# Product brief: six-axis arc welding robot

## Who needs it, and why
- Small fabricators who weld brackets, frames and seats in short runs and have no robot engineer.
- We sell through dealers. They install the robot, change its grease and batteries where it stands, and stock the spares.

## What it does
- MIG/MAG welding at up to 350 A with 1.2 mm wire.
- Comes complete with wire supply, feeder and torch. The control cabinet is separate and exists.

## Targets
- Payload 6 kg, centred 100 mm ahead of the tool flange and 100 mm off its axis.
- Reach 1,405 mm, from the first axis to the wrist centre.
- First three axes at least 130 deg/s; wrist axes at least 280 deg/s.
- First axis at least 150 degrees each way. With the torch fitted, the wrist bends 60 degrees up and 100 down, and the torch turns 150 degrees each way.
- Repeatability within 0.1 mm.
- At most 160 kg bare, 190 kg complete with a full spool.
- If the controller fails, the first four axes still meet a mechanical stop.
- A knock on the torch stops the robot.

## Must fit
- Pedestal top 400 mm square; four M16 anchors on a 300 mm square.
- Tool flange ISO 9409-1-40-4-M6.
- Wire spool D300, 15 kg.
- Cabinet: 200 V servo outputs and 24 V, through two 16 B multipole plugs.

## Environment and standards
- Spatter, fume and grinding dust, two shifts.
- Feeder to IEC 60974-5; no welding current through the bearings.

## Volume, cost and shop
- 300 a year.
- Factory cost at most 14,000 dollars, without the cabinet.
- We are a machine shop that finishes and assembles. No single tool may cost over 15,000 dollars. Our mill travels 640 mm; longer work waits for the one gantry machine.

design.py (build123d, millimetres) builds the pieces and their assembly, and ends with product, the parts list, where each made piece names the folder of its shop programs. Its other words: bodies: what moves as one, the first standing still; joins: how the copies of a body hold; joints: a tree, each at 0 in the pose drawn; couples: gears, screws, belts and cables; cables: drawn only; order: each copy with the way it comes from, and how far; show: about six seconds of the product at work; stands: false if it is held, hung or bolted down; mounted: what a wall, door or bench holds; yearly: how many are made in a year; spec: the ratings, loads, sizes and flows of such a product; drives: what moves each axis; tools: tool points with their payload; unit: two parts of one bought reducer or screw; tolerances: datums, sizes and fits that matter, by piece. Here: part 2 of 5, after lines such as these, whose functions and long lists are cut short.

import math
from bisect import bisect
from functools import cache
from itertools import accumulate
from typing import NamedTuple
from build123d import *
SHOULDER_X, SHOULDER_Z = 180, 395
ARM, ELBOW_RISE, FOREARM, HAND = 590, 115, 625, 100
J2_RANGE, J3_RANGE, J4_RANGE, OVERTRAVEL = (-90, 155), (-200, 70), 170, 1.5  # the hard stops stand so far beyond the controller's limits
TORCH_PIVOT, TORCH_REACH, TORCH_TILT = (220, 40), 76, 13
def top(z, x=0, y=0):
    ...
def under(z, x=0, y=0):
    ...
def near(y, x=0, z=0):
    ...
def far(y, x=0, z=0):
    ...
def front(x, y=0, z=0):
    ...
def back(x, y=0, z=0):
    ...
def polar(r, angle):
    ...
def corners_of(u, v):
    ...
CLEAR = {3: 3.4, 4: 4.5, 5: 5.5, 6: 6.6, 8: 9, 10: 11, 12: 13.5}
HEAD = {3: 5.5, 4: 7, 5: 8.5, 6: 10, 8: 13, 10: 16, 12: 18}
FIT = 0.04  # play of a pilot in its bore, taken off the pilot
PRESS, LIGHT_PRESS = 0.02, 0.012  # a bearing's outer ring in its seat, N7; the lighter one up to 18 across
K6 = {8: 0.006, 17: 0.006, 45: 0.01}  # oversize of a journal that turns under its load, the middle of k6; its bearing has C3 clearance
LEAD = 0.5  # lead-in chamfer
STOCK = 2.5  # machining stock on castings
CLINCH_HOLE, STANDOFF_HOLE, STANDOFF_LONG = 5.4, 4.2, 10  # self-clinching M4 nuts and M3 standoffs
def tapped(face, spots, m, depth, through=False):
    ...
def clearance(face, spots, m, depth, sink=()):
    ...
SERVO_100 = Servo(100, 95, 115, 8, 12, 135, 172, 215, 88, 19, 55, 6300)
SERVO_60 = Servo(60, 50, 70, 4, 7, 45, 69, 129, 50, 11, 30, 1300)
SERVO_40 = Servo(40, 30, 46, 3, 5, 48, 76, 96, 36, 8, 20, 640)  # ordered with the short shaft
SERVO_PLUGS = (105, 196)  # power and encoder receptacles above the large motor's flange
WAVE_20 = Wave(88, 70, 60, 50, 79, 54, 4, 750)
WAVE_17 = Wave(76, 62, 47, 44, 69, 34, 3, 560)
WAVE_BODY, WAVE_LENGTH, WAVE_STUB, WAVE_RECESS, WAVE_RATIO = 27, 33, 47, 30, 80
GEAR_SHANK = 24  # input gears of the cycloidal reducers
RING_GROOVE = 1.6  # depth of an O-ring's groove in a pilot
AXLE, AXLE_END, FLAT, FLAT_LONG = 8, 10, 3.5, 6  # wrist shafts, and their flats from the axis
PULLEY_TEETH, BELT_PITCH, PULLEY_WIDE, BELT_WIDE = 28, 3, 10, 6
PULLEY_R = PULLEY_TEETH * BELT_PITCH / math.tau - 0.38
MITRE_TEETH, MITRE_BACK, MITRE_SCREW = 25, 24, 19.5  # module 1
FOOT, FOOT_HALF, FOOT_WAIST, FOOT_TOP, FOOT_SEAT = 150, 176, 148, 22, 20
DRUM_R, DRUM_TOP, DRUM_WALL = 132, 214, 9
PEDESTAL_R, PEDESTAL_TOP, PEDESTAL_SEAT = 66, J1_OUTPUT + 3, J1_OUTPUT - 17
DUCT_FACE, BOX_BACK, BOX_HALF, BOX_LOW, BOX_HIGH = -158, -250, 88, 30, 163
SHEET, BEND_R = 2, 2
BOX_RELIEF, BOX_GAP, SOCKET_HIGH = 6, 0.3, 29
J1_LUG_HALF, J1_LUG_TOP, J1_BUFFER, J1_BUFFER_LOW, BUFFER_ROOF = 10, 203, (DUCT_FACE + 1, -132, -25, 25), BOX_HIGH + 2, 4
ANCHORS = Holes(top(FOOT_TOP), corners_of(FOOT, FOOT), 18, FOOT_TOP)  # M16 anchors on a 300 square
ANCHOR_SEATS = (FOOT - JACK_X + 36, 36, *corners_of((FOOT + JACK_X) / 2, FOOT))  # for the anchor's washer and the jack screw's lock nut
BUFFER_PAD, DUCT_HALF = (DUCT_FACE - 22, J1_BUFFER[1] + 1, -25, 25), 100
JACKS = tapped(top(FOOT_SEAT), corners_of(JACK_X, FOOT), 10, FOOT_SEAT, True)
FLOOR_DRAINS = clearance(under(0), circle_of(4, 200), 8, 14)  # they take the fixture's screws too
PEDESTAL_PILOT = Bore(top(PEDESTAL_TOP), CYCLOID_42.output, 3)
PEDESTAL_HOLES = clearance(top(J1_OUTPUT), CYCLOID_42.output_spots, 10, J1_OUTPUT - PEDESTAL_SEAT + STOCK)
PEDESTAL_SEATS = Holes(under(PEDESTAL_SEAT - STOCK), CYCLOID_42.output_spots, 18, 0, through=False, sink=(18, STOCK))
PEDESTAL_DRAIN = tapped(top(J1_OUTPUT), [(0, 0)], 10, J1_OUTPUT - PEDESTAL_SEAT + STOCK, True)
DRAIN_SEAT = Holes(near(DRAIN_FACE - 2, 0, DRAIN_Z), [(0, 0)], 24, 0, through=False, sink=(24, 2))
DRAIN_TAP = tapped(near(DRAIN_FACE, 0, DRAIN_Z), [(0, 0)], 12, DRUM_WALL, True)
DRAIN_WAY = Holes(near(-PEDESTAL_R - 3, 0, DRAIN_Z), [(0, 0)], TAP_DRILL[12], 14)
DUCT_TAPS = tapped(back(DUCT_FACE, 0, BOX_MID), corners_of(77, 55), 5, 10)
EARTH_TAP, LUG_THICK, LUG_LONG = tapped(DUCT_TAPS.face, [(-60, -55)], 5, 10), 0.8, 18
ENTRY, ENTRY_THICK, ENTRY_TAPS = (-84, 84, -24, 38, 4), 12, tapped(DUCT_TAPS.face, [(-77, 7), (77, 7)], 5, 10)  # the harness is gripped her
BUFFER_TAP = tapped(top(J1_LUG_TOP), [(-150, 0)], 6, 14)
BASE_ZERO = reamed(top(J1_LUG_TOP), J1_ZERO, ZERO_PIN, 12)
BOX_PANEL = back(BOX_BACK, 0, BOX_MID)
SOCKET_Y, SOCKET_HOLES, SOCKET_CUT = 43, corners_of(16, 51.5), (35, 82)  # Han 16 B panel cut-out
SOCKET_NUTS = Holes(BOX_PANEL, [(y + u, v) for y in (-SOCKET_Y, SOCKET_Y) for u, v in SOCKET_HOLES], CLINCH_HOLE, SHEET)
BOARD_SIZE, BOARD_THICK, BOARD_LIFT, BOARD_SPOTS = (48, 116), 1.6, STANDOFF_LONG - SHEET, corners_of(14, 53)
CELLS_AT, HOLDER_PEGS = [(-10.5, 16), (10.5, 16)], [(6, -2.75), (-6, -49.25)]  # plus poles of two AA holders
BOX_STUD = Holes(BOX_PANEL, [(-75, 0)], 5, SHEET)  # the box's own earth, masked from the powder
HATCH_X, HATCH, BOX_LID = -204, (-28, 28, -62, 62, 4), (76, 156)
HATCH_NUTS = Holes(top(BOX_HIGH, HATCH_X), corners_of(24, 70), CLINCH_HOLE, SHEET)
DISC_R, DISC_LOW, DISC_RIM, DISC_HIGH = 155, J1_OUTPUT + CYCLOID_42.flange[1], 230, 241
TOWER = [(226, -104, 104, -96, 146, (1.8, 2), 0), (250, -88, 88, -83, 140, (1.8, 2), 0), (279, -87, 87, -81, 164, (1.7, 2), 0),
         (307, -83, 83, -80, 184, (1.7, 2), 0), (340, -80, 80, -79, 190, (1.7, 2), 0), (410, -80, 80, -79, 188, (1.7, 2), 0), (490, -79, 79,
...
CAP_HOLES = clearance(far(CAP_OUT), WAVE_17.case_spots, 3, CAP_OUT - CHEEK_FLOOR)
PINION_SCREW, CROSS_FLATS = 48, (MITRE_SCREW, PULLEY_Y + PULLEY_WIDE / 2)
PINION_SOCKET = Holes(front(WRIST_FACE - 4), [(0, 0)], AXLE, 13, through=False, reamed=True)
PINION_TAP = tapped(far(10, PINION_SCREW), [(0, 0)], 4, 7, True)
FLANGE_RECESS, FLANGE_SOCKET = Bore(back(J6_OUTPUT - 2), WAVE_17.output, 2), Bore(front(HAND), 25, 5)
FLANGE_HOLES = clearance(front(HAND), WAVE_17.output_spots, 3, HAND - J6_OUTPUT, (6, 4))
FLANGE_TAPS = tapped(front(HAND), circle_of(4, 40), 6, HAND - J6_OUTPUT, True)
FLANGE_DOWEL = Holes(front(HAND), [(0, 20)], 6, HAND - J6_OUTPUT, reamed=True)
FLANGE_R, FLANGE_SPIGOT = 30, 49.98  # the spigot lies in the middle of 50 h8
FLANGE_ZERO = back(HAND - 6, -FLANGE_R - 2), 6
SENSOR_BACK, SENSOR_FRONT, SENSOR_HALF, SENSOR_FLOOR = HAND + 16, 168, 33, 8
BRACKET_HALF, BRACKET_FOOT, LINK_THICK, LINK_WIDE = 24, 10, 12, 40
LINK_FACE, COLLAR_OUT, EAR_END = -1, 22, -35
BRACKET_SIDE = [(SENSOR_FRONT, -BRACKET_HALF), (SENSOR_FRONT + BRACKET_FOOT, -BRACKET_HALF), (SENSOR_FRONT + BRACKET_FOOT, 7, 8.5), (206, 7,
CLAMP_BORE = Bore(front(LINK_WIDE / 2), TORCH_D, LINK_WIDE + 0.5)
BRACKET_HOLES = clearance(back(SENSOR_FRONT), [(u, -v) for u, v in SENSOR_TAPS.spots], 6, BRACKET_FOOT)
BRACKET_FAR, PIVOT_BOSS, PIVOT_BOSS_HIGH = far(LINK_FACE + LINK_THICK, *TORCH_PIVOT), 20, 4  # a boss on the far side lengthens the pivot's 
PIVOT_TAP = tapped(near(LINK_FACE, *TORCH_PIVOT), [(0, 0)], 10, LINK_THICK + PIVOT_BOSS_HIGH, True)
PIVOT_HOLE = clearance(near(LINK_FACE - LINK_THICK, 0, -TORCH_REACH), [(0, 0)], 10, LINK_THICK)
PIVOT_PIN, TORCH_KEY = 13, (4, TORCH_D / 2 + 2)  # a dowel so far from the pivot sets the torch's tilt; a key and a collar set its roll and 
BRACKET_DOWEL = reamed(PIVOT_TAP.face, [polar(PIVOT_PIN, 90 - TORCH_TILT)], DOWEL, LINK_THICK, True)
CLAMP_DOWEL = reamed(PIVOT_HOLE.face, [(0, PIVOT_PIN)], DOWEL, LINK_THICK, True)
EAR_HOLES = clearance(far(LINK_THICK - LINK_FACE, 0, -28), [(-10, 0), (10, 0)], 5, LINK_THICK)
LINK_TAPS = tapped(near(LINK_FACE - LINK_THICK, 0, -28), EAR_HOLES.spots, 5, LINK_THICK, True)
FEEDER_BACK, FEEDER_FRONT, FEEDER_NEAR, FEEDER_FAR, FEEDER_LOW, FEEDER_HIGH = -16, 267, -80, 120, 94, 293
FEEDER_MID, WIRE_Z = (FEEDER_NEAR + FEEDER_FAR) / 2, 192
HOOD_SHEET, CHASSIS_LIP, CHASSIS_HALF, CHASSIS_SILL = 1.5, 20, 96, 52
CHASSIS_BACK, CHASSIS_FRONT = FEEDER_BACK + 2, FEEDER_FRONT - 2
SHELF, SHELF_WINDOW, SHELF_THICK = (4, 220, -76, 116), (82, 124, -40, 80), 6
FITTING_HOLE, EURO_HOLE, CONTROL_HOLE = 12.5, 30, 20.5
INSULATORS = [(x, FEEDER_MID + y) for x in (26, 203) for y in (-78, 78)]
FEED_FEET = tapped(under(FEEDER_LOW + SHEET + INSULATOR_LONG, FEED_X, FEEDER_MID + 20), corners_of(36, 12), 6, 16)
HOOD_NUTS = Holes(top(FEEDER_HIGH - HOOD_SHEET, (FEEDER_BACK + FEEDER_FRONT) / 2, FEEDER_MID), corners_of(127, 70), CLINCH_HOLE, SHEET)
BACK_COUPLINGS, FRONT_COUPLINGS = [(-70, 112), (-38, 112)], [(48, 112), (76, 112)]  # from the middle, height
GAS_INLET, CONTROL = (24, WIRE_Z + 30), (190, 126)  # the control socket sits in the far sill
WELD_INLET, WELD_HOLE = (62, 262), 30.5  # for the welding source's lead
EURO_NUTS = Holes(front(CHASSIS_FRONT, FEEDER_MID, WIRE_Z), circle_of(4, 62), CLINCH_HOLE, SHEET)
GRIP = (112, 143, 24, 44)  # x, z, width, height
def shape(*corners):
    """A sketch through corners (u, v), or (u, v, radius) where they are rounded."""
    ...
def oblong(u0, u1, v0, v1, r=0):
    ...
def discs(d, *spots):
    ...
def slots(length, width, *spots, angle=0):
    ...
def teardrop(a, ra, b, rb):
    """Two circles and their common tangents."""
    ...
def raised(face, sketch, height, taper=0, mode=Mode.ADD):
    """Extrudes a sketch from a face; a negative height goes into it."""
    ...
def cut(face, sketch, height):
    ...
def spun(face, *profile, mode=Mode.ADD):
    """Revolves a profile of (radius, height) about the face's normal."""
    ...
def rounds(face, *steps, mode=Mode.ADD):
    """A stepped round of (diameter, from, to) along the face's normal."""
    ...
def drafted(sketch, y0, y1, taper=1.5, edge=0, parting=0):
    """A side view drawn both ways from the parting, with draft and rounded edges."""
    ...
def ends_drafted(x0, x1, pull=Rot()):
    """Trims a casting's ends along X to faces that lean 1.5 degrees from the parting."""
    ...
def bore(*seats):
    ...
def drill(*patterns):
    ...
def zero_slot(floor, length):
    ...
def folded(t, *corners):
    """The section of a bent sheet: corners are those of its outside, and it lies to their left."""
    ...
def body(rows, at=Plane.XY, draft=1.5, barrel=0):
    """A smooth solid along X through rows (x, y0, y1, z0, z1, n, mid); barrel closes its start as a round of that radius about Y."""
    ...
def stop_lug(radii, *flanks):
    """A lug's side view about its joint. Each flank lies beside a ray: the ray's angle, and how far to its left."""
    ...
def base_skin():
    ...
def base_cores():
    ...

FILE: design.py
def make_base():
    with BuildPart() as p:
        add(base_skin())
        add(base_cores(), mode=Mode.SUBTRACT)
        cut(under(0), discs(4 * FOOT_HALF), 10)
        cut(top(DRUM_TOP), discs(3 * DRUM_R), 10)
        cut(top(PEDESTAL_TOP), discs(2 * PEDESTAL_R + 10), 10)
        cut(back(DUCT_FACE), oblong(-DUCT_HALF, DUCT_HALF, -DRUM_TOP, 10), 30)
        cut(top(J1_LUG_TOP), oblong(*BUFFER_PAD), 10)
        cut(top(FOOT_SEAT), slots(*ANCHOR_SEATS), 5)
        bore(PEDESTAL_PILOT)
        drill(ANCHORS, JACKS, FLOOR_DRAINS, PEDESTAL_HOLES, PEDESTAL_DRAIN, DUCT_TAPS, EARTH_TAP, ENTRY_TAPS, BUFFER_TAP, BASE_ZERO, DRAIN_TAP, DRAIN_WAY)
        drill(PEDESTAL_SEATS, DRAIN_SEAT)
    return p.part


@cache
def turret_skin():
    with BuildPart() as p:
        add(body(TOWER, Plane((0, 0, 0), (0, 0, 1), (1, 0, 0)), 0))
        add(drafted(shape(*COWL_RIM), -120, 120, 2), mode=Mode.INTERSECT)
        x, y, z, r = BLISTER
        spun(top(z, x, y), (0, -26), (r - 16, -26), (r + 4, 0, 15), (r - 16, 26), (0, 26))
        raised(near(TRACK_FLOOR, SHOULDER_X, SHOULDER_Z), discs(2 * TRACK_R) & oblong(-150, -40, -32, 150), 30, -2, Mode.SUBTRACT)
        for end, side in zip(J2_RANGE, (1, -1)):
            angle, left = J2_STRIKER_AT - end + side * OVERTRAVEL, side * (J2_STRIKER.half - LUG_LEAN)
            lug = stop_lug((RING_CLEAR, J2_STRIKER.r + STRIKER_LONG / 2), (angle, left), (angle + side * J2_LUG_SPAN, left))
            add(drafted(lug.moved(Pos(SHOULDER_X, SHOULDER_Z)), LUG_TOP, 10, LUG_DRAFT))
        with BuildPart():
            spun(top(0), (0, DISC_LOW - 8), (DISC_R, DISC_LOW - 8), (DISC_R, DISC_RIM, 6), (80, DISC_HIGH), (0, DISC_HIGH))
            add(drafted(oblong(-200, 200, DISC_LOW - 5, 300), -200, 200, 1.1), mode=Mode.INTERSECT)
        spun(far(0, SHOULDER_X, SHOULDER_Z), (0, RING_NEAR - STOCK), (RING_R - 1.5, RING_NEAR - STOCK), (RING_R, 0), (RING_R - 1, 16, 14), (RING_PAD - 8, RING_FAR + STOCK), (0, RING_FAR + STOCK))
        add(drafted(shape(*STOP_BOSS), RING_NEAR - STOCK + 0.5, 24, 2))
        add(drafted(oblong(SHOULDER_X + J2_ZERO[0] - 11, SHOULDER_X + J2_ZERO[0] + 8, 470, SHOULDER_Z + J2_ZERO[1] + 8, 3), *ZERO_LUG, 2))
        raised(SPOOL_TAPS.face.offset(40 - SPOOL_PAD), oblong(-33, 33, -38, 38, 10), SPOOL_PAD + STOCK - 40, 2)
        add(drafted(oblong(110, DOG_BOSS, DISC_LOW + 2, STOP_BOSS[0][1] + 6, 3), -DOG_HEAD - 10, DOG_HEAD + 10, 2))
    return p.part


@cache
def turret_cores():
    with BuildPart() as upright:  # grease room under the motor, the motor's well, and a pocket that lightens the keel
        room, neck = J1_PILOT.d / 2 - STOCK, J1_MOTOR_PILOT.d / 2 - STOCK
        spun(top(0), (0, DISC_LOW - 38), (room - 4, DISC_LOW - 40), (room, DISC_LOW - 8), (room, DISC_LOW + 22), (room + 5, DISC_LOW + 30), (room + 5, J1_MOTOR - MOTOR_WALL, 6), (neck, J1_MOTOR - MOTOR_WALL),
             (neck, J1_MOTOR + STOCK), (WELL_R - 1, J1_MOTOR + STOCK, 2), (WELL_R - 1, 512), (0, 516))
    with BuildPart() as keel:
        add(drafted(shape((86, DISC_LOW - 40, 8), (122, DISC_LOW - 40, 8), (122, 262, 20), (142, 296, 8), (86, 362, 8)), -30, 30, 3, 3))
    with BuildPart() as level:
        room, neck = J2_PILOT.d / 2 - STOCK, J2_MOTOR_PILOT.d / 2 - STOCK
        spun(far(0, SHOULDER_X, SHOULDER_Z), (0, RING_NEAR - 32), (room - 2, RING_NEAR - 32), (room, RING_NEAR - STOCK), (room, RING_NEAR + 27), (room + 6, RING_NEAR + 33), (room + 5, RING_FAR - MOTOR_WALL, 12),
             (neck, RING_FAR - MOTOR_WALL), (neck, RING_FAR + STOCK), (neck - 2, RING_FAR + 32), (0, RING_FAR + 32))
    return upright.part, keel.part, level.part


def cable_slot(grow=0):
    x, y, width, length = CABLE_SLOT
    return slots(length + 2 * grow, width + 2 * grow, (x, -y), angle=90)


def make_turret():
    with BuildPart() as p:
        add(turret_skin())
        add(turret_cores(), mode=Mode.SUBTRACT)
        cut(under(DISC_LOW), discs(3 * DISC_R), 10)
        cut(top(J1_MOTOR), discs(2 * WELL_R - 4), 10)
        cut(J2_PILOT.face, discs(2 * RING_CLEAR), 40)
        cut(J2_MOTOR_PILOT.face, discs(2 * RING_PAD), 40)
        cut(SPOOL_TAPS.face, oblong(-60, 60, -45, 45), 10)
        cut(front(DOG_FACE), oblong(*DOG_POCKET), DOG_THICK)
        cut(under(DISC_LOW), cable_slot(), -SLOT_DEEP)
        cut(under(DISC_LOW), cable_slot(GROMMET_SUNK), -GROMMET_SUNK)
        cut(HARNESS_SEAT, discs(HARNESS_SEAT_D), 30)
        bore(J1_PILOT, J1_MOTOR_PILOT, J2_PILOT, J2_MOTOR_PILOT)
        drill(LASHING_HOLES, J1_CASE_TAPS, J1_MOTOR_TAPS, J1_FILL, J2_CASE_TAPS, J2_MOTOR_TAPS, J2_FILL, SPOOL_TAPS, DOG_TAPS, HARNESS_TAPS, TURRET_J1_ZERO, TURRET_J2_ZERO)
    return p.part


def arm_outline(inset=0):
    """Two hubs, a long convex back and a hollow front, all tangent."""
    low, high = Vector(0, 0), Vector(0, ARM)

    def centre(to_low, to_high):
        v = (to_low ** 2 - to_high ** 2 + ARM ** 2) / (2 * ARM)
        return Vector(math.sqrt(to_low ** 2 - v ** 2), v)

    rear, fore = centre(BACK_R - HUB_R, BACK_R - TOP_R), centre(FRONT_R + HUB_R, FRONT_R + TOP_R)
    a, b = low + (fore - low).normalized() * (HUB_R - inset), high + (fore - high).normalized() * (TOP_R - inset)
    c, d = high + (high - rear).normalized() * (TOP_R - inset), low + (low - rear).normalized() * (HUB_R - inset)
    with BuildSketch(mode=Mode.PRIVATE) as s:
        with BuildLine():
            ThreePointArc(a, fore - Vector(FRONT_R + inset, 0), b)
            ThreePointArc(b, high + Vector(0, TOP_R - inset), c)
            ThreePointArc(c, rear - Vector(BACK_R - inset, 0), d)
            ThreePointArc(d, low - Vector(0, HUB_R - inset), a)
        make_face()
    return s.sketch


@cache
def arm_skin():
    with BuildPart() as p:
        add(drafted(arm_outline(), ARM_OUT, ARM_FACE, 2, 11, ARM_PARTING))
        for (x, z), r in HUB_PADS:
            spun(far(0, x, z), (0, ARM_FACE - 10), (r + 1, ARM_FACE - 10), (r, HUB_FACE + STOCK), (0, HUB_FACE + STOCK))
        for s, place in STRIKERS:
            high = STRIKER_TOP - ARM_FACE + 3
            raised(Plane(place).offset(-high), oblong(-STRIKER_LONG / 2, STRIKER_LONG / 2, -s.lug - 0.3, s.lug + 0.3, 3), high, LUG_DRAFT)
        for taps in PLATE_TAPS:
            raised(taps.face.offset(-3), slots(PLATE_SIZE[0] + 1, PLATE_SIZE[1] + 1), 3 + STOCK / 2, 5)
    return p.part


@cache
def arm_cores():
    with BuildPart() as p:
        with BuildSketch(near(0)) as hollow:
            add(arm_outline(ARM_WALL))
            add(oblong(-200, 200, *HOLLOW), mode=Mode.INTERSECT)
            fillet(hollow.vertices(), 12)
        add(drafted(hollow.sketch_local, ARM_OUT + ARM_WALL, ARM_FACE - ARM_WALL, 2, 5, ARM_PARTING), mode=Mode.REPLACE)
        for pocket in POCKETS:
            with BuildPart() as window:
                add(drafted(teardrop(*pocket), ARM_OUT - 22, POCKET_FLOOR, 2, 4, ARM_OUT + 2))
        for taps in CLAMP_TAPS:
            for seat in taps.seats():
                spun(Plane(seat), (0, -14), (9, -14), (8, STOCK / 2), (0, STOCK / 2), mode=Mode.SUBTRACT)
    return (p.part,)


def make_lower_arm():
    with BuildPart() as p:
        add(arm_skin())
        add(arm_cores(), mode=Mode.SUBTRACT)
        for (x, z), r in HUB_PADS:
            cut(far(HUB_FACE, x, z), discs(2 * r + 4), 10)
        cut(near(PLATE_SEAT), discs(3 * ARM), 10)
        for taps in CLAMP_TAPS:
            cut(taps.face, discs(20, *taps.spots), 5)
        bore(*HUB_PILOTS)
        drill(ARM_DRAINS, *HUB_HOLES, HUB_PLUGS, *STOP_TAPS, ARM_ZEROS, *CLAMP_TAPS, *PLATE_TAPS)
    return p.part


@cache
def elbow_skin():
    with BuildPart() as p:
        add(body(HOOD, near(0)))
        add(drafted(shape(*HOOD_SIDE), -70, 70, 4), mode=Mode.INTERSECT)
        add(body(WEB, near(0)))
        spun(front(0, 0, ELBOW_RISE).rotated((90, 0, 0)), (0, 90), (NOSE_R + 1.5, 90), (NOSE_R, NOSE_FACE + 6), (0, NOSE_FACE + 6))
        ends_drafted(-120, NOSE_FACE + 3.5)
        spun(far(0), (0, KNUCKLE_NEAR - STOCK), (KNUCKLE_R - 1.5, KNUCKLE_NEAR - STOCK), (KNUCKLE_R, 0), (KNUCKLE_R - 1, 12, 10), (KNUCKLE_PAD - 5, KNUCKLE_FAR + STOCK + 1), (0, KNUCKLE_FAR + STOCK + 1))
        spun(far(KNUCKLE_FAR), (0, STOCK), (KNUCKLE_PAD - 2.5, STOCK, 2), (KNUCKLE_PAD - 1.5, 40), (0, 40), mode=Mode.SUBTRACT)  # room for the J3 motor
        ends = [(at + end + side * OVERTRAVEL, side) for at, end, side in zip(J3_STRIKERS_AT, reversed(J3_RANGE), (1, -1))]
        for radii, inset, height in (((KNUCKLE_CLEAR + 3, J3_STRIKER.r + STRIKER_LONG / 2), -LUG_LEAN, LUG_TOP), ((KNUCKLE_R - 10, J3_STRIKER.r), 2, KNUCKLE_NEAR - STOCK + 0.5)):  # the lug, and its root
            add(drafted(stop_lug(radii, *[(angle, side * (J3_STRIKER.half + inset)) for angle, side in ends]), height, 10 + inset, LUG_DRAFT))
        add(drafted(oblong(NOSE_FACE - 14, NOSE_FACE - 2, ELBOW_RISE - J4_LUG_END, ELBOW_RISE - 50, 2), -J4_LUG_HALF, J4_LUG_HALF, 2))
        add(drafted(teardrop(polar(66, -100), 16, ZERO_HOLE.spots[0], 11), -30, 6, 2, 2))
        (a, b), high = POST_X, ELBOW_RISE + POST_TOP + STOCK
        add(drafted(shape((a - 11, high - 40), (b + 11, high - 40), (b + 11, high, 3), (b - 11, high, 3), (b - 12, high - 9, 3), (a + 12, high - 9, 3), (a + 11, high, 3), (a - 11, high, 3)),
                    -SADDLE_HALF - 1.5, SADDLE_HALF + 1.5, 1.2))
        raised(near(0, TIE_SEAT.origin.X, TIE_SEAT.origin.Z), oblong(-17, 17, -14, 16, 6), STOCK - TIE_SEAT.origin.Y, 1.5)
        raised(JUNCTION_SEAT.offset(-JUNCTION_SEAT.origin.Y), oblong(-31, 31, -24, 24, 6), JUNCTION_SEAT.origin.Y + STOCK, 1.5)
    return p.part


@cache
def elbow_cores():
    with BuildPart() as barrel:
        room = NOSE_PILOT.d / 2 - STOCK
        spun(front(0, 0, ELBOW_RISE).rotated((90, 0, 0)), (0, -100), (BARREL_ROOM - 1, -96), (BARREL_ROOM, -70), (BARREL_ROOM, NOSE_FACE - 22), (room, NOSE_FACE - 15), (room, NOSE_FACE + 28), (0, NOSE_FACE + 32))
        add(drafted(shape((68, 14, 8), (86, 0, 8), (136, 48, 12), (136, 90), (50, 90), (50, 52, 10)), -27, 27, 3, 5))
    with BuildPart() as knuckle:
        room, neck = J3_PILOT.d / 2 - STOCK, J3_MOTOR_PILOT.d / 2 - STOCK
        spun(far(0), (0, KNUCKLE_NEAR - 28), (room - 2, KNUCKLE_NEAR - 28), (room, KNUCKLE_NEAR - STOCK), (room, KNUCKLE_NEAR + 23), (room + 4, KNUCKLE_NEAR + 28), (room + 3, KNUCKLE_FAR - 21, 5),
             (neck, KNUCKLE_FAR - 21), (neck, KNUCKLE_FAR + STOCK), (neck - 2, KNUCKLE_FAR + 28), (0, KNUCKLE_FAR + 28))
    return barrel.part, knuckle.part


def make_elbow():
    with BuildPart() as p:
        add(elbow_skin())
        add(elbow_cores(), mode=Mode.SUBTRACT)
        cut(J3_PILOT.face, discs(2 * KNUCKLE_CLEAR), 20)
        cut(J3_MOTOR_PILOT.face, discs(2 * KNUCKLE_PAD), 40)
        cut(NOSE_PILOT.face, discs(3 * NOSE_R), 10)
        cut(POST_TAPS.face, oblong(30, 180, -60, 60), 10)
        cut(TAG_TAPS.face, oblong(*TAG_PAD), 10)
        cut(TIE_SEAT, oblong(*TIE_PAD), 12)
        cut(JUNCTION_SEAT, oblong(*JUNCTION_PAD), 10)
        cut(JUNCTION_SEAT, slots(*JUNCTION_HATCH), -HATCH_DEEP)
        bore(J3_PILOT, J3_MOTOR_PILOT, NOSE_PILOT)
        drill(WEB_DRAINS, ZERO_HOLE, ELBOW_J4_ZERO, J3_CASE_TAPS, J3_MOTOR_TAPS, J3_FILL, NOSE_TAPS, NOSE_DOWEL, POST_TAPS, TAG_TAPS, TIE_TAPS, JUNCTION_TAPS)
    return p.part


def neck_round(inset, start, end):
    """The neck's curve, so far inside its skin, closed by two lists of corners."""
    curve = [(r - inset, x) for r, x in NECK]
    with BuildSketch(mode=Mode.PRIVATE) as s:
        with BuildLine():
            Spline(*curve)
            Polyline(curve[-1], *end, *start, curve[0])
        make_face()
    revolve(front(0).location * Plane.XZ.location * s.sketch, Axis.X)


@cache
def neck_skin():
    with BuildPart() as p:
        neck_round(0, [(0, NECK_BACK - 6), (NOSE_R, NECK_BACK - 6)], [(NECK[-1][0], NECK_FRONT + 8), (0, NECK_FRONT + 8)])
        ends_drafted(NECK_BACK - 3.5, NECK_FRONT + 6)
        add(drafted(oblong(NECK_BACK + 2, NECK_BACK + 12, -J4_LUG_END, -50, 2), -J4_LUG_HALF, J4_LUG_HALF, 2))
    return p.part


@cache
def neck_cores():
    with BuildPart() as p:
        way, mouth = SHAFT_BORE / 2 - 2, NECK_BORE / 2 - 2
        neck_round(NECK_WALL, [(0, NECK_BACK - 26), (way, NECK_BACK - 25), (way, NECK_SEAT + STOCK), (26, NECK_SEAT + STOCK), (32, NECK[0][1] - 2), (44, NECK[0][1] - 2)],
                   [(mouth, NECK_FRONT - 16), (mouth, NECK_FRONT + 30), (0, NECK_FRONT + 31)])
    return (p.part,)


def make_neck():
    with BuildPart() as p:
        add(neck_skin())
        add(neck_cores(), mode=Mode.SUBTRACT)
        cut(back(NECK_BACK), discs(3 * NOSE_R), 10)
        r = (NECK_SPIGOT - FIT) / 2
        spun(front(NECK_FRONT), (r, 0), (45, 0), (45, 10), (0, 10), (0, 3), (r - LEAD, 3), (r, 3 - LEAD), mode=Mode.SUBTRACT)
        rounds(front(0), (SHAFT_BORE, NECK_BACK, NECK_SEAT), (NECK_BORE, NECK_SEAT, NECK_FRONT + 5), mode=Mode.SUBTRACT)
        bore(NECK_PILOT)
        with BuildSketch(NECK_PILOT.face):
            with BuildLine(mode=Mode.PRIVATE) as track:
                CenterArc((0, 0), J4_STOP_R, -90 - J4_TRACK_END, 2 * J4_TRACK_END)
            SlotArc(track.wire(), J4_TRACK[0])
        extrude(amount=-J4_TRACK[1], mode=Mode.SUBTRACT)
        drill(NECK_HOLES, NECK_DOWEL, NECK_ZERO, NECK_TAPS, SPIGOT_DOWEL)
    return p.part


def cheek_outline(r):
    return slots(CHEEK_SPAN + 2 * r, 2 * r, (CHEEK_MID, 0))

def belt_room(inset=0):
    """The pocket under a cover, with the bosses for its screws."""
    with BuildSketch(mode=Mode.PRIVATE) as s:
        add(cheek_outline(BELT_ROOM - inset))
        add(discs(10 + 2 * inset, *COVER_SPOTS), mode=Mode.SUBTRACT)
        fillet([v for v in s.vertices() if any(math.dist((v.X, v.Y), c) < 5.1 + inset for c in COVER_SPOTS)], 4.5 - inset)
    return s.sketch


@cache
def fork_skin():
    with BuildPart() as p:
        add(drafted(cheek_outline(CHEEK_R + 1.5), -CHEEK_OUT - STOCK, CHEEK_OUT + STOCK, 1.1))
        spun(front(0).rotated((90, 0, 0)), (0, NECK_FRONT - 6), (COLLAR_R - 1, NECK_FRONT - 6), (COLLAR_R, NECK_FRONT + 6), (COLLAR_R, 440, 60), (COLLAR_R + 2, 474), (0, 474))
        ends_drafted(NECK_FRONT - 3.5, FOREARM + 70)
        add(drafted(shape((596, 40), (622, 40), (612, 55, 2), (603, 55, 2)), -54, 54, 1.5))
    return p.part


@cache
def fork_cores():
    with BuildPart() as middle:  # the motor room, and the slot for the wrist
        with BuildSketch(mode=Mode.PRIVATE) as room:
            add(cheek_outline(BELT_ROOM))
            add(oblong(400, SLOT_FLOOR - 6, -50, 50), mode=Mode.INTERSECT)
            fillet(room.vertices().group_by(Axis.X)[-1], 4.5)
        add(drafted(room.sketch, 7 - CHEEK_FLOOR, CHEEK_FLOOR - 7, 1.1, 2.5))
        way = NECK_SPIGOT / 2 - STOCK
        spun(front(0).rotated((90, 0, 0)), (0, NECK_FRONT - 30), (way, NECK_FRONT - 29), (way, COLLAR_SEAT + STOCK), (COLLAR_ROOM, COLLAR_SEAT + STOCK), (COLLAR_ROOM, 480), (SLOT_WINDOW / 2, 490), (SLOT_WINDOW / 2, SLOT_FLOOR + 5), (0, SLOT_FLOOR + 5))
        add(drafted(oblong(SLOT_FLOOR, FOREARM + 70, -70, 70, 6), -CHEEK_IN, CHEEK_IN, 1.1, 3))
        add(drafted(oblong(-MOTOR_WINDOW[1] / 2, MOTOR_WINDOW[1] / 2, -MOTOR_WINDOW[2] / 2, MOTOR_WINDOW[2] / 2, 5).moved(Pos(MOTOR_WINDOW[0], 0)), -CHEEK_FLOOR - 4, CHEEK_FLOOR + 4, 0))
        rounds(far(0, FOREARM), (WAVE_17.body - 2 * STOCK, -CHEEK_FLOOR - 4, CHEEK_FLOOR + 4))
        for face in (near(-CHEEK_FLOOR - 2), far(CHEEK_FLOOR + 2)):
            raised(face, belt_room(2), CHEEK_OUT - CHEEK_FLOOR + 1)
            raised(face.offset(CHEEK_OUT - CHEEK_FLOOR + STOCK - 2), cheek_outline(BELT_ROOM - 2), 18, 3)
    return (middle.part,)


def make_fork():
    with BuildPart() as p:
        add(fork_skin())
        add(fork_cores(), mode=Mode.SUBTRACT)
        for face in (near(-CHEEK_OUT), far(CHEEK_OUT)):
            cut(face, cheek_outline(CHEEK_R + 10), 10)
            cut(face, belt_room(), CHEEK_FLOOR - CHEEK_OUT)
        cut(back(NECK_FRONT), discs(3 * COLLAR_R), 10)
        cut(front(COLLAR_SEAT), discs(2 * COLLAR_ROOM - 1), 4)
        bore(COLLAR_PILOT, *CHEEK_BORES)
        zero_slot(*FORK_ZERO)
        drill(COLLAR_HOLES, COLLAR_DOWEL, *CHEEK_TAPS, *MOTOR_SEAT_TAPS, *COVER_TAPS, *LEAD_TAPS)
    return p.part


@cache
def wrist_skin():
    with BuildPart() as p:
        add(body(WRIST_ROWS, barrel=WRIST_R))
        ends_drafted(-60, WRIST_FACE + 3.5, pull=Rot(90, 0, 0))
    return p.part


@cache
def wrist_cores():
    with BuildPart() as p:
        wide = J5_RECESS.d / 2 - STOCK
        spun(far(0), (0, -WRIST_R - 20), (wide, -WRIST_R - 18), (wide, J5_OUTPUT - 2 - STOCK), (10, J5_OUTPUT - 2 - STOCK), (10, WRIST_SEAT + STOCK), (GEAR_ROOM / 2 - STOCK, WRIST_SEAT + STOCK),
             (GEAR_ROOM / 2 - STOCK, TRUNNION_SEAT + STOCK), (wide, TRUNNION_SEAT + STOCK), (wide, WRIST_R + 18), (0, WRIST_R + 20))
        step = PINION_SEAT.face.origin.X + STOCK
        spun(front(0), (0, 5), (11, 5), (11, step), (J6_PILOT.d / 2 - STOCK, step), (J6_PILOT.d / 2 - STOCK, WRIST_FACE + 24), (0, WRIST_FACE + 25))
    return (p.part,)


def make_wrist_body():
    with BuildPart() as p:
        add(wrist_skin())
        add(wrist_cores(), mode=Mode.SUBTRACT)
        cut(front(WRIST_FACE), discs(3 * WRIST_R), 10)
        for seat in (J5_RECESS, TRUNNION_RECESS):
            cut(seat.face.offset(-seat.depth), discs(seat.d), seat.depth + 2)
        bore(J5_PILOT, TRUNNION_PILOT, J6_PILOT, PINION_SEAT)
        cut(front(PINION_BEARING), discs(BEARING_6903[1] - 3), -16)
        zero_slot(*WRIST_ZERO)
        drill(J5_HOLES, TRUNNION_TAPS, J6_CASE_TAPS)
    return p.part


# ================================================================ sheet pieces
def box_openings():
    """What the laser cuts in the connector box's panel."""
    return [oblong(y - SOCKET_CUT[0] / 2, y + SOCKET_CUT[0] / 2, -SOCKET_CUT[1] / 2, SOCKET_CUT[1] / 2, 2) for y in (-SOCKET_Y, SOCKET_Y)] + [discs(CLEAR[5], *DUCT_TAPS.spots)] + [discs(h.d, *h.spots) for h in (SOCKET_NUTS, BOX_STUD)]


def make_connector_box():  # its corners are closed with sealant
    bend, high = BEND_R + SHEET, BOX_HIGH - BOX_LOW
    with BuildPart() as p:
        raised(top(BOX_LOW + bend), folded(SHEET, (DUCT_FACE, BOX_HALF), (BOX_BACK, BOX_HALF), (BOX_BACK, -BOX_HALF), (DUCT_FACE, -BOX_HALF)), high - 2 * bend)
        raised(near(BOX_HALF - bend), folded(SHEET, (DUCT_FACE, BOX_HIGH), (BOX_BACK, BOX_HIGH), (BOX_BACK, BOX_LOW), (DUCT_FACE, BOX_LOW)), 2 * (BOX_HALF - bend))
        for z in (BOX_LOW, BOX_HIGH - SHEET):  # beyond the bends the walls widen and close the corners
            raised(top(z), oblong(BOX_BACK + BOX_RELIEF, DUCT_FACE, -BOX_HALF, BOX_HALF), SHEET)
        for y in (BOX_HALF, SHEET - BOX_HALF):
            raised(near(y), oblong(BOX_BACK + BOX_RELIEF, DUCT_FACE, BOX_LOW + SHEET + BOX_GAP, BOX_HIGH - SHEET - BOX_GAP), SHEET)
        for opening in box_openings():
            cut(BOX_PANEL, opening, -SHEET)
        cut(HATCH_NUTS.face, oblong(*HATCH), -SHEET)
        drill(HATCH_NUTS)
    return p.part


def make_box_lid():
    with BuildPart() as p:
        with BuildSketch():
            RectangleRounded(*BOX_LID, 4)
            with Locations(*HATCH_NUTS.spots):
                Circle(CLEAR[4] / 2, mode=Mode.SUBTRACT)
            with Locations(*BOARD_SPOTS):
                Circle(STANDOFF_HOLE / 2, mode=Mode.SUBTRACT)
        extrude(amount=SHEET)
    return p.part


def make_harness_bracket():
    half = HARNESS_FOOT / 2
    with BuildPart() as p:
        raised(front(-HARNESS_WIDE / 2), folded(HARNESS_THICK, (-half, 0), (half, 0), (half, HARNESS_HIGH)), HARNESS_WIDE)
        drill(HARNESS_HOLES)
        cut(near(half), slots(*TIE_SLOT, *HARNESS_SLOTS, angle=90), HARNESS_THICK)
    return p.part


def make_arm_plate():
    with BuildPart() as p:
        with BuildSketch():
            SlotOverall(*PLATE_SIZE[:2])
            with Locations(*PLATE_SPOTS):
                Circle(CLEAR[5] / 2, mode=Mode.SUBTRACT)
        extrude(amount=PLATE_SIZE[2])
    return p.part


def make_elbow_plate():
    with BuildPart() as p:
        with BuildSketch():
            SlotOverall(*TAG_SIZE[:2])
            with Locations(*TAG_SPOTS):
                Circle(CLEAR[4] / 2, mode=Mode.SUBTRACT)
        extrude(amount=TAG_SIZE[2])
    return p.part


def make_clamp_plate():
    with BuildPart() as p:
        with BuildSketch():
            RectangleRounded(*CLAMP_PLATE[:2], 3)
            with Locations(*CLAMP_SPOTS):
                Circle(CLEAR[5] / 2, mode=Mode.SUBTRACT)
            with Locations(*CLAMP_SLOTS):
                SlotOverall(*TIE_SLOT, 90, mode=Mode.SUBTRACT)
        extrude(amount=CLAMP_PLATE[2])
    return p.part


def spool_bracket_outline():
    with BuildSketch(mode=Mode.PRIVATE) as s:
        add(shape(*SPOOL_ARM))
        add(discs(CLEAR[10], SPOOL_AT, SPOOL_EYE), mode=Mode.SUBTRACT)
        add(discs(CLEAR[8], *[(seat.position.X, seat.position.Z) for seat in SPOOL_TAPS.seats()]), mode=Mode.SUBTRACT)
    return s.sketch


def make_spool_bracket():
    with BuildPart() as p:
        raised(near(SPOOL_FACE.origin.Y), spool_bracket_outline(), SPOOL_PLATE)
        drill(PAN_TAPS)
    return p.part


def make_feeder_shelf():
    with BuildPart() as p:
        with BuildSketch():
            add(oblong(*SHELF, 8))
            add(oblong(*SHELF_WINDOW, 10), mode=Mode.SUBTRACT)
            with Locations(*POST_TAPS.spots, *INSULATORS):
                Circle(CLEAR[6] / 2, mode=Mode.SUBTRACT)
        extrude(amount=SHELF_THICK)
    return p.part


def make_feeder_chassis():
    a, b, low, high = CHASSIS_BACK, CHASSIS_FRONT, FEEDER_LOW, FEEDER_HIGH - HOOD_SHEET
    with BuildPart() as p:
        raised(near(FEEDER_MID + CHASSIS_HALF), folded(SHEET, (a + CHASSIS_LIP, high), (a, high), (a, low), (b, low), (b, high), (b - CHASSIS_LIP, high)), 2 * CHASSIS_HALF)
        raised(front(a + 6), folded(SHEET, (FEEDER_MID, low), (FEEDER_FAR, low), (FEEDER_FAR, low + CHASSIS_SILL - 0.5)), b - a - 12)
        cut(top(low), discs(CLEAR[6], *INSULATORS, *[(s.position.X, s.position.Y) for s in FEED_FEET.seats()]), SHEET)
        cut(front(a, FEEDER_MID), discs(FITTING_HOLE, *BACK_COUPLINGS, GAS_INLET, (0, WIRE_Z)), SHEET)
        cut(near(FEEDER_FAR), discs(CONTROL_HOLE, CONTROL), SHEET)
        cut(front(b, FEEDER_MID), discs(FITTING_HOLE, *FRONT_COUPLINGS), -SHEET)
        cut(front(a, FEEDER_MID), discs(WELD_HOLE, WELD_INLET), SHEET)
        cut(EURO_NUTS.face, discs(EURO_HOLE), -SHEET)
        drill(HOOD_NUTS, EURO_NUTS)
    return p.part


def make_feeder_hood():
    x, z, wide, high = GRIP
    with BuildPart() as p:
        raised(front(FEEDER_BACK), folded(HOOD_SHEET, (FEEDER_FAR, FEEDER_LOW + CHASSIS_SILL), (FEEDER_FAR, FEEDER_HIGH), (FEEDER_NEAR, FEEDER_HIGH), (FEEDER_NEAR, FEEDER_LOW)), FEEDER_FRONT - FEEDER_BACK)
        cut(HOOD_NUTS.face, discs(CLEAR[4], *HOOD_NUTS.spots), HOOD_SHEET)
        cut(near(FEEDER_NEAR, x, z), oblong(-wide / 2, wide / 2, -high / 2, high / 2, 2), -HOOD_SHEET)
    return p.part


def pan_side(inset=0):
    """The cover's wall from its floor to its lip, so far inside its outer face."""
    return [(PAN_R - inset, inset, 6 - inset), (PAN_R - inset + PAN_DEEP * math.tan(math.radians(PAN_DRAFT)), PAN_DEEP - PAN_WALL + inset, 2 + inset), (PAN_LIP, PAN_DEEP - PAN_WALL + inset, *[1.9] * (not inset))]


def wire_window(angle):
    return oblong(*WIRE_WINDOW).rotate(Axis.Z, angle)


def spool_cover(window, *holes):
    with BuildPart() as p:
        spun(top(0), (0, 0), *pan_side(), *reversed(pan_side(PAN_WALL)), (0, PAN_WALL))
        cut(top(PAN_DEEP - WINDOW_DEEP), wire_window(window), WINDOW_DEEP + 1)
        drill(*holes)
    return p.part


def make_spool_pan():
    return spool_cover(-WINDOW_AT, FOOT_HOLE, PAN_HOLES)


def make_spool_lid():
    return spool_cover(WINDOW_AT, ARBOR_HOLE)


def make_battery_board():
    with BuildPart() as p:
        with BuildSketch():
            RectangleRounded(*BOARD_SIZE, 2)
            with Locations(*BOARD_SPOTS):
                Circle(1.6, mode=Mode.SUBTRACT)
            with Locations(*CELLS_AT), Locations(*HOLDER_PEGS):
                Circle(1.3, mode=Mode.SUBTRACT)
        extrude(amount=BOARD_THICK)
    return p.part


# ================================================================ milled pieces
def make_stop_dog():
    with BuildPart() as p:
        raised(front(DOG_FACE), shape(*DOG_OUTLINE), DOG_THICK)
        drill(DOG_HOLES)
    return p.part


def make_spool_post():
    with BuildPart() as p:
        raised(top(0), oblong(*POST_SECTION), SPOOL_POST)
        drill(POST_HOLES)
    return p.part


def make_guide_post():
    with BuildPart() as p:
        with BuildSketch():
            Rectangle(GUIDE_POST, GUIDE_POST)
        extrude(amount=GUIDE_HIGH)
        drill(GUIDE_FOOT, GUIDE_TAP)
    return p.part


def make_fork_cover():  # bedded on liquid gasket
    with BuildPart() as p:
        with BuildSketch():
            SlotOverall(CHEEK_SPAN + 2 * CHEEK_R, 2 * CHEEK_R)
        extrude(amount=COVER)
        chamfer(p.faces().sort_by(Axis.Z)[-1].edges(), COVER_EDGE)
        drill(COVER_HOLES)
    return p.part


def motor_plate_outline():
    half, ear = SERVO_40.square / 2 + 1, MOTOR_EAR + 5.5
    return shape((half, -half, 4), (half, half, 4), (8, ear, 5), (-8, ear, 5), (-half, half, 4), (-half, -half, 4), (-8, -ear, 5), (8, -ear, 5))


def make_motor_plate():  # its slots let the motor slide to tension the belt
    with BuildPart() as p:
        with BuildSketch():
            add(motor_plate_outline())
            with Locations((0, -MOTOR_EAR), (0, MOTOR_EAR)):
                SlotOverall(*MOTOR_SLOT, mode=Mode.SUBTRACT)
        extrude(amount=MOTOR_PLATE)
        bore(MOTOR_PLATE_PILOT)
        drill(MOTOR_PLATE_TAPS)
    return p.part


def make_torch_bracket():
    with BuildPart() as p:
        raised(near(BRACKET_HALF), shape(*BRACKET_SIDE), 2 * BRACKET_HALF)
        beyond = oblong(SENSOR_FRONT + BRACKET_FOOT, 260, -30, 80)
        cut(near(LINK_FACE), beyond, BRACKET_HALF)
        cut(near(LINK_FACE + LINK_THICK), beyond, -BRACKET_HALF)
        raised(BRACKET_FAR, discs(PIVOT_BOSS), PIVOT_BOSS_HIGH)
        drill(BRACKET_HOLES, PIVOT_TAP, BRACKET_DOWEL)
    return p.part


def clamp_section():
    """Collar, ear and link, seen along the torch, before the slit is sawn."""
    side, end = LINK_THICK - LINK_FACE, -TORCH_REACH - LINK_WIDE / 2
    with BuildSketch(mode=Mode.PRIVATE) as s:
        Circle(COLLAR_OUT)
        add(shape((-side, 0), (-side, end), (LINK_FACE, end), (LINK_FACE, EAR_END, 6.5), (side, EAR_END), (side, 0)))
        fillet([v for v in s.vertices() if abs(math.hypot(v.X, v.Y) - COLLAR_OUT) < 0.01 and abs(abs(v.X) - side) < 0.01], 6.5)
    return s.sketch


def make_torch_clamp():
    half = LINK_WIDE / 2
    with BuildPart() as p:
        raised(front(-half), clamp_section(), LINK_WIDE)
        raised(near(30), slots(2 * TORCH_REACH + LINK_WIDE, LINK_WIDE, angle=90), 60, mode=Mode.INTERSECT)
        bore(CLAMP_BORE)
        cut(front(-half), oblong(LINK_FACE, -LINK_FACE, EAR_END - 10, 0), LINK_WIDE)
        cut(front(-half), oblong(0, TORCH_KEY[1], -TORCH_KEY[0] / 2, TORCH_KEY[0] / 2), LINK_WIDE)
        drill(PIVOT_HOLE, CLAMP_DOWEL, EAR_HOLES, LINK_TAPS)
    return p.part


# ================================================================ turned pieces: profiles of (radius, place along the axis), but for the sleeve's ring and the flange
def broken(*profile):
    """A profile whose corners (r, h, size) are chamfered."""
    out = []
    for before, corner, after in zip(profile[-1:] + profile[:-1], profile, profile[1:] + profile[:1]):
        here = Vector(corner[:2])
        ends = [here + (Vector(other[:2]) - here).normalized() * corner[2] for other in (before, after)] if len(corner) == 3 else [here]
        out += [(round(v.X, 3), round(v.Y, 3)) for v in ends]
    return out


def pilot(d):
    return (d - FIT) / 2


def journal_of(bearing):
    return (bearing[0] + K6[bearing[0]]) / 2


def seat_of(bearing):
    return (bearing[1] - (PRESS if bearing[1] > 18 else LIGHT_PRESS)) / 2


J4_PLATE_TURNED = broken((WAVE_20.pilot / 2, J4_MOTOR, LEAD), (WAVE_20.rim / 2, J4_MOTOR, LEAD), (WAVE_20.rim / 2, J4_MOTOR + J4_PLATE, LEAD), (WAVE_20.pilot / 2, J4_MOTOR + J4_PLATE, LEAD))
SLEEVE_TURNED = broken((WAVE_20.body / 2, SLEEVE_BACK, LEAD), (44.3, SLEEVE_BACK, LEAD), (44.3, NOSE_FACE - 17), (pilot(NOSE_PILOT.d), NOSE_FACE - 15), (pilot(NOSE_PILOT.d), NOSE_FACE),
                       (NOSE_R, NOSE_FACE, LEAD), (NOSE_R, SLEEVE_FRONT, LEAD), (seat_of(BEARING_6009), SLEEVE_FRONT, 1), (seat_of(BEARING_6009), J4_BEARING), (WAVE_20.body / 2, J4_BEARING))
SHAFT_TURNED = broken((SHAFT_BORE / 2, J4_OUTPUT - 2, LEAD), (pilot(WAVE_RECESS), J4_OUTPUT - 2, LEAD), (pilot(WAVE_RECESS), J4_OUTPUT), (SHAFT_FLANGE / 2, J4_OUTPUT, LEAD), (SHAFT_FLANGE / 2, J4_OUTPUT + SHAFT_HOLES.depth), (SHAFT_WAIST / 2, J4_OUTPUT + SHAFT_HOLES.depth),
                      (SHAFT_WAIST / 2, J4_BEARING - 2), (journal_of(BEARING_6009), J4_BEARING - 2), (journal_of(BEARING_6009), SLEEVE_FRONT), (pilot(JOURNAL), SLEEVE_FRONT + 1), (pilot(JOURNAL), SHAFT_END, 1), (SHAFT_BORE / 2, SHAFT_END, LEAD))
TRUNNION_TURNED = broken((seat_of(BEARING_688), MITRE_BACK, 0.3), (pilot(GEAR_ROOM), MITRE_BACK, LEAD), (pilot(GEAR_ROOM), TRUNNION_SEAT), (30, TRUNNION_SEAT, LEAD), (30, TRUNNION_SEAT + 6, LEAD), (14, TRUNNION_SEAT + 6), (14, CAP_IN - CHEEK_FLOAT),
                         ((BEARING_6805[0] - SLIP) / 2, CAP_IN - CHEEK_FLOAT), ((BEARING_6805[0] - SLIP) / 2, TRUNNION_END, LEAD), (seat_of(BEARING_688), TRUNNION_END, 0.3), (seat_of(BEARING_688), TRUNNION_END - BEARING_688[2]),
                         (7, TRUNNION_END - BEARING_688[2]), (7, MITRE_BACK + BEARING_688[2]), (seat_of(BEARING_688), MITRE_BACK + BEARING_688[2]))
CAP_TURNED = broken((seat_of(BEARING_6805), CAP_IN, LEAD), (pilot(WAVE_17.body), CAP_IN, LEAD), (pilot(WAVE_17.body), CHEEK_FLOOR), (WAVE_17.rim / 2, CHEEK_FLOOR, LEAD), (WAVE_17.rim / 2, CAP_OUT, LEAD),
                    (17, CAP_OUT, LEAD), (17, CAP_IN + BEARING_6805[2]), (seat_of(BEARING_6805), CAP_IN + BEARING_6805[2]))
CROSS_TURNED = broken((0, AXLE_END), (journal_of(BEARING_688), AXLE_END, LEAD), (journal_of(BEARING_688), TRUNNION_END), (5, TRUNNION_END), (5, PULLEY_Y), (AXLE / 2, PULLEY_Y), (AXLE / 2, PULLEY_Y + PULLEY_WIDE, LEAD), (0, PULLEY_Y + PULLEY_WIDE))
PINION_TURNED = broken((0, AXLE_END), (AXLE / 2, AXLE_END, LEAD), (AXLE / 2, MITRE_BACK), (journal_of(BEARING_6903), MITRE_BACK, LEAD), (journal_of(BEARING_6903), PINION_BEARING + BEARING_6903[2]),
                       (10, PINION_BEARING + BEARING_6903[2]), (10, PINION_SOCKET.face.origin.X, LEAD), (0, PINION_SOCKET.face.origin.X))
FLANGE_TURNED = broken((0, J6_OUTPUT - 2), (FLANGE_R, J6_OUTPUT - 2, LEAD), (FLANGE_R, HAND - 6, LEAD), (FLANGE_SPIGOT / 2, HAND - 6), (FLANGE_SPIGOT / 2, HAND, LEAD), (0, HAND))


def make_j4_motor_plate():
    with BuildPart() as p:
        spun(front(0), *J4_PLATE_TURNED)
        r, (wide, deep) = (J4_RING + J4_CORD) / 2, J4_GROOVE
        for face in J4_RING_FACES:
            spun(face, (r - wide / 2, -deep), (r + wide / 2, -deep), (r + wide / 2, 0), (r - wide / 2, 0), mode=Mode.SUBTRACT)
        drill(J4_PLATE_HOLES, J4_MOTOR_TAPS)
    return p.part


def make_j4_sleeve():
    with BuildPart() as p:
        spun(front(0), *SLEEVE_TURNED)
        cut(SLEEVE_WINDOW, slots(*FLAT_SEAT), SLEEVE_WINDOW_DEEP)
        cut(SLEEVE_WINDOW, slots(*FLAT_WAY), -SLEEVE_WINDOW_DEEP)
        drill(SLEEVE_TAPS, SLEEVE_HOLES, SLEEVE_DOWEL, J4_STOP_HOLE)
    return p.part


def make_j4_shaft():
    x, length, width = SHAFT_SLOT
    with BuildPart() as p:
        spun(front(0), *SHAFT_TURNED)
        cut(top(0, x), slots(length, width), JOURNAL)
        drill(SHAFT_HOLES, SHAFT_TAPS, SHAFT_DOWEL)
    return p.part


def make_trunnion():
    with BuildPart() as p:
        spun(far(0), *TRUNNION_TURNED)
        drill(TRUNNION_HOLES)
    return p.part


def make_bearing_cap():
    with BuildPart() as p:
        spun(far(0), *CAP_TURNED)
        drill(CAP_HOLES)
    return p.part


def make_cross_shaft():
    with BuildPart() as p:
        spun(top(0), *CROSS_TURNED)
        for middle in CROSS_FLATS:
            cut(front(FLAT, 0, middle), oblong(-AXLE, AXLE, -FLAT_LONG / 2, FLAT_LONG / 2), 1)
    return p.part


def make_pinion_shaft():
    with BuildPart() as p:
        spun(front(0), *PINION_TURNED)
        cut(far(FLAT, MITRE_SCREW), oblong(-FLAT_LONG / 2, FLAT_LONG / 2, -AXLE, AXLE), 1)
        drill(PINION_SOCKET, PINION_TAP)
    return p.part


def make_tool_flange():
    with BuildPart() as p:
        spun(front(0), *FLANGE_TURNED)
        bore(FLANGE_RECESS, FLANGE_SOCKET)
        zero_slot(*FLANGE_ZERO)
        drill(FLANGE_HOLES, FLANGE_TAPS, FLANGE_DOWEL)
    return p.part

# ================================================================ bought drives. A motor's flange lies on z = 0 and its shaft points down; a reducer's output lies on z = 0 and its input is up
def servo_section(s):
    """A square with its corners relieved for the screws."""
    with BuildSketch(mode=Mode.PRIVATE) as k:
        Rectangle(s.square, s.square)
        for u, v in s.spots:
            with Locations((u * 1.25, v * 1.25)):
                RectangleRounded(*[abs(u) / 2 + HEAD[s.screw] + 1] * 2, HEAD[s.screw] / 2, mode=Mode.SUBTRACT)
    return k.sketch


def receptacle(s, z):
    if s == SERVO_100:
        raised(front(s.cap / 2 - 8, 0, z), oblong(-16, 16, -16, 16, 3), 20)
        rounds(front(0, 0, z), (26, s.cap / 2, RECEPTACLE))


def make_stator(s):
    half, long = s.square / 2, 6 if s.square >= 80 else 2.5
    with BuildPart() as p:
        raised(top(0), shape(*[(u, v, s.screw + 1) for u, v in corners_of(half, half)]), s.flange)
        raised(top(0), discs(s.circle + 2.5 * s.screw), s.flange, mode=Mode.INTERSECT)
        raised(top(s.flange), servo_section(s), s.stator - s.flange)
        chamfer(p.faces().sort_by(Axis.Z)[-1].edges().filter_by(lambda e: e.length > s.square / 3), 1)
        spun(top(0), (0, -long), (pilot(s.pilot) - LEAD, -long), (pilot(s.pilot), LEAD - long), (pilot(s.pilot), 0), (0, 0))
        if s.square >= 80:
            ring_groove(s.pilot, -3)
        receptacle(s, SERVO_PLUGS[0])
        rounds(top(0), (s.shaft + 1.1, -long, s.flange + 4), (half + 0.8, s.flange + 4, s.stator - 6), (s.shaft + 1.1, s.stator - 6, s.stator), mode=Mode.SUBTRACT)
        drill(clearance(top(s.flange), s.spots, s.screw, s.flange))
    return p.part


def make_brake(s):
    with BuildPart() as p:
        raised(top(s.stator), servo_section(s), s.brake - s.stator)
        chamfer(p.edges().filter_by(Plane.XY).filter_by(lambda e: e.length > s.square / 3), 1)
        cut(top(s.stator), discs(s.shaft + 1.1), s.brake - s.stator)
    return p.part


def make_encoder(s):
    r, z = s.cap / 2, s.brake + 10
    with BuildPart() as p:
        spun(top(0), (0, s.brake), (r, s.brake), (r, s.length, 3), (0, s.length))
        receptacle(s, SERVO_PLUGS[1])
        if s != SERVO_100:  # the outlet of the leads
            raised(front(r - 5, 0, z), oblong(-7, 7, -7, 7, 2), s.square / 2 - r + 5)
        cut(top(s.brake), discs(s.shaft + 1.1), 12)
    return p.part


def make_rotor(s):
    with BuildPart() as p:
        rounds(top(0), (s.shaft - 0.02, -s.stub, -2), (s.shaft + 1, -2, s.flange + 4.05), (s.square / 2, s.flange + 4.05, s.stator - 6.05), (s.shaft + 1, s.stator - 6.05, s.brake + 10))
        chamfer(p.faces().sort_by(Axis.Z)[0].edges(), LEAD)
        if s.square >= 80:
            raised(front(0, 0, -s.stub / 2 - 5), slots(s.stub - 14, 5.98, angle=90), s.shaft / 2 + 2.5)  # DIN 6885 key, 6 x 6
        else:
            cut(front(s.shaft / 2 - 0.5), oblong(-s.shaft, s.shaft, -s.stub, -8), 1)
        if s != SERVO_40:
            drill(rotor_tap(s))
    return p.part


def rotor_tap(s):
    return tapped(under(-s.stub), [(0, 0)], *((6, 13) if s.square >= 80 else (4, 9)))


def ring_groove(d, z):
    """For an O-ring of 2 mm cord in a pilot."""
    spun(top(z), (d / 2 - RING_GROOVE, -1.35), (d / 2 + 1, -1.35), (d / 2 + 1, 1.35), (d / 2 - RING_GROOVE, 1.35), mode=Mode.SUBTRACT)


def make_cycloid_case(c):
    a, b, r, inner = *c.flange, pilot(c.pilot), c.output / 2 + 0.05
    with BuildPart() as p:
        spun(top(0), *broken((inner, 6), (r, 6, 1), (r, a), (c.rim / 2, a, 1), (c.rim / 2, b, 1), (r, b), (r, c.length, 1), (inner, c.length), (inner, b), (inner - 4, b), (inner - 4, a), (inner, a)))
        ring_groove(c.pilot, b + 8)
        drill(clearance(top(b), c.case_spots, c.case_screw, b - a))
    return p.part


def carrier_taps(c):
    return tapped(under(0), c.output_spots, c.output_screw, 18)


def make_cycloid_carrier(c):
    a, b, r, ring, way = *c.flange, pilot(c.output), c.ring / 2 + 1, GEAR_SHANK / 2 + 0.5
    with BuildPart() as p:
        spun(top(0), *broken((way, 3), (ring - 4, 3), (ring - 4, 0), (ring - 1.35, 0), (ring - 1.35, 1.5), (ring + 1.35, 1.5), (ring + 1.35, 0), (r, 0, LEAD), (r, a - 0.05), (r - 4, a - 0.05), (r - 4, b + 0.05), (r, b + 0.05), (r, c.length), (way, c.length, 1)))
        drill(carrier_taps(c))
    return p.part


def make_input_gear(s, reach):
    """In its motor's frame; reach runs from the motor's flange to the reducer's output."""
    with BuildPart() as p:
        rounds(top(0), (GEAR_SHANK, 6 - reach, -s.stub - 6), (40, -s.stub - 6, -8))
        rounds(top(0), (11, -reach, -s.stub - 6), (CLEAR[6], -s.stub - 6, -s.stub), (s.shaft, -s.stub, 0), mode=Mode.SUBTRACT)
        cut(top(-s.stub), oblong(0, s.shaft / 2 + 2.8, -3, 3), s.stub)
    return p.part


def make_wave_case(w):
    out, cup, way = w.output / 2 + 0.05, w.pilot / 2 - 0.95, AXLE / 2 + 0.05 if w == WAVE_17 else w.pilot / 2 - 1.5
    with BuildPart() as p:
        spun(top(0), *broken((out, 3), (pilot(w.body), 3, 1), (pilot(w.body), WAVE_BODY), (w.rim / 2, WAVE_BODY, LEAD), (w.rim / 2, WAVE_LENGTH, LEAD), (pilot(w.pilot), WAVE_LENGTH), (pilot(w.pilot), WAVE_LENGTH + 3, LEAD),
                             (way, WAVE_LENGTH + 3), (way, 26.05), (cup, 26.05), (cup, 15.05), (out + 3, 15.05), (out + 3, 7), (out, 7)))
        drill(clearance(top(WAVE_LENGTH), w.case_spots, w.screw, WAVE_LENGTH - WAVE_BODY))
    return p.part


def wave_taps(w):
    return tapped(under(0), w.output_spots, w.screw, 2 * w.screw + 2)


def make_wave_output(w):
    """The inner ring of the crossed roller bearing, with the flexspline."""
    r, cup = pilot(w.output), w.pilot / 2 - 1
    recess = [(0, 3), (WAVE_RECESS / 2, 3), (WAVE_RECESS / 2, 0)] if w == WAVE_20 else [(0, 0)]
    floor = [(9, 15), (9, 9), (0, 9)] if w == WAVE_20 else [(0, 15)]
    with BuildPart() as p:
        spun(top(0), *broken(*recess, (r, 0, LEAD), (r, 7.05), (r + 3, 7.05), (r + 3, 15), (cup, 15), (cup, 25), (cup - 1, 25), (cup - 1, 15), *floor))
        drill(wave_taps(w))
    return p.part


def make_wave_shaft():
    with BuildPart() as p:
        rounds(top(0), (12, 15.05, 18), (WAVE_17.pilot - 4.1, 18, 24.5), (12, 24.5, 26), (AXLE - 0.02, 26, WAVE_STUB))
        chamfer(p.faces().sort_by(Axis.Z)[-1].edges(), LEAD)
        cut(front(FLAT), oblong(-AXLE, AXLE, WAVE_LENGTH + 4, WAVE_STUB), 1)
    return p.part


def hub_screw(z, r, m):
    """A set screw's thread in a hub of that radius."""
    return tapped(front(r, 0, z), [(0, 0)], m, r - 2, True)


def make_wave_generator():
    """An end screw draws its floor against the motor's shaft, which sets its depth in the flexspline."""
    end = J4_OUTPUT - J4_MOTOR - SERVO_60.stub
    with BuildPart() as p:
        rounds(top(0), (16, end - GENERATOR_FLOOR, end), (WAVE_20.pilot - 4.1, end, 24.5), (24, 24.5, WAVE_LENGTH + 1))
        rounds(top(0), (CLEAR[4], 0, end), (SERVO_60.shaft, end, 40), mode=Mode.SUBTRACT)
        drill(GENERATOR_TAP)
    return p.part


def make_pulley(flange):
    """The motors' pulleys have flanges; the driven ones have none, so that the belt slides on."""
    with BuildPart() as p:
        raised(top(0), discs(2 * PULLEY_R), PULLEY_WIDE)
        cut(top(0), discs(1.9, *[polar(PULLEY_R - 0.3, 360 * k / PULLEY_TEETH) for k in range(PULLEY_TEETH)]), PULLEY_WIDE)
        if flange:
            for z in (0, PULLEY_WIDE - 1):
                raised(top(z), discs(2 * (PULLEY_R + flange)), 1)
        cut(top(0), discs(AXLE + 0.02), PULLEY_WIDE)
        drill(PULLEY_TAP)
    return p.part


def make_belt(centres):
    with BuildPart() as p:
        with BuildSketch():
            SlotCenterToCenter(centres, 2 * PULLEY_R + 2.6)
            SlotCenterToCenter(centres, 2 * PULLEY_R, mode=Mode.SUBTRACT)
        extrude(amount=BELT_WIDE / 2, both=True)
    return p.part
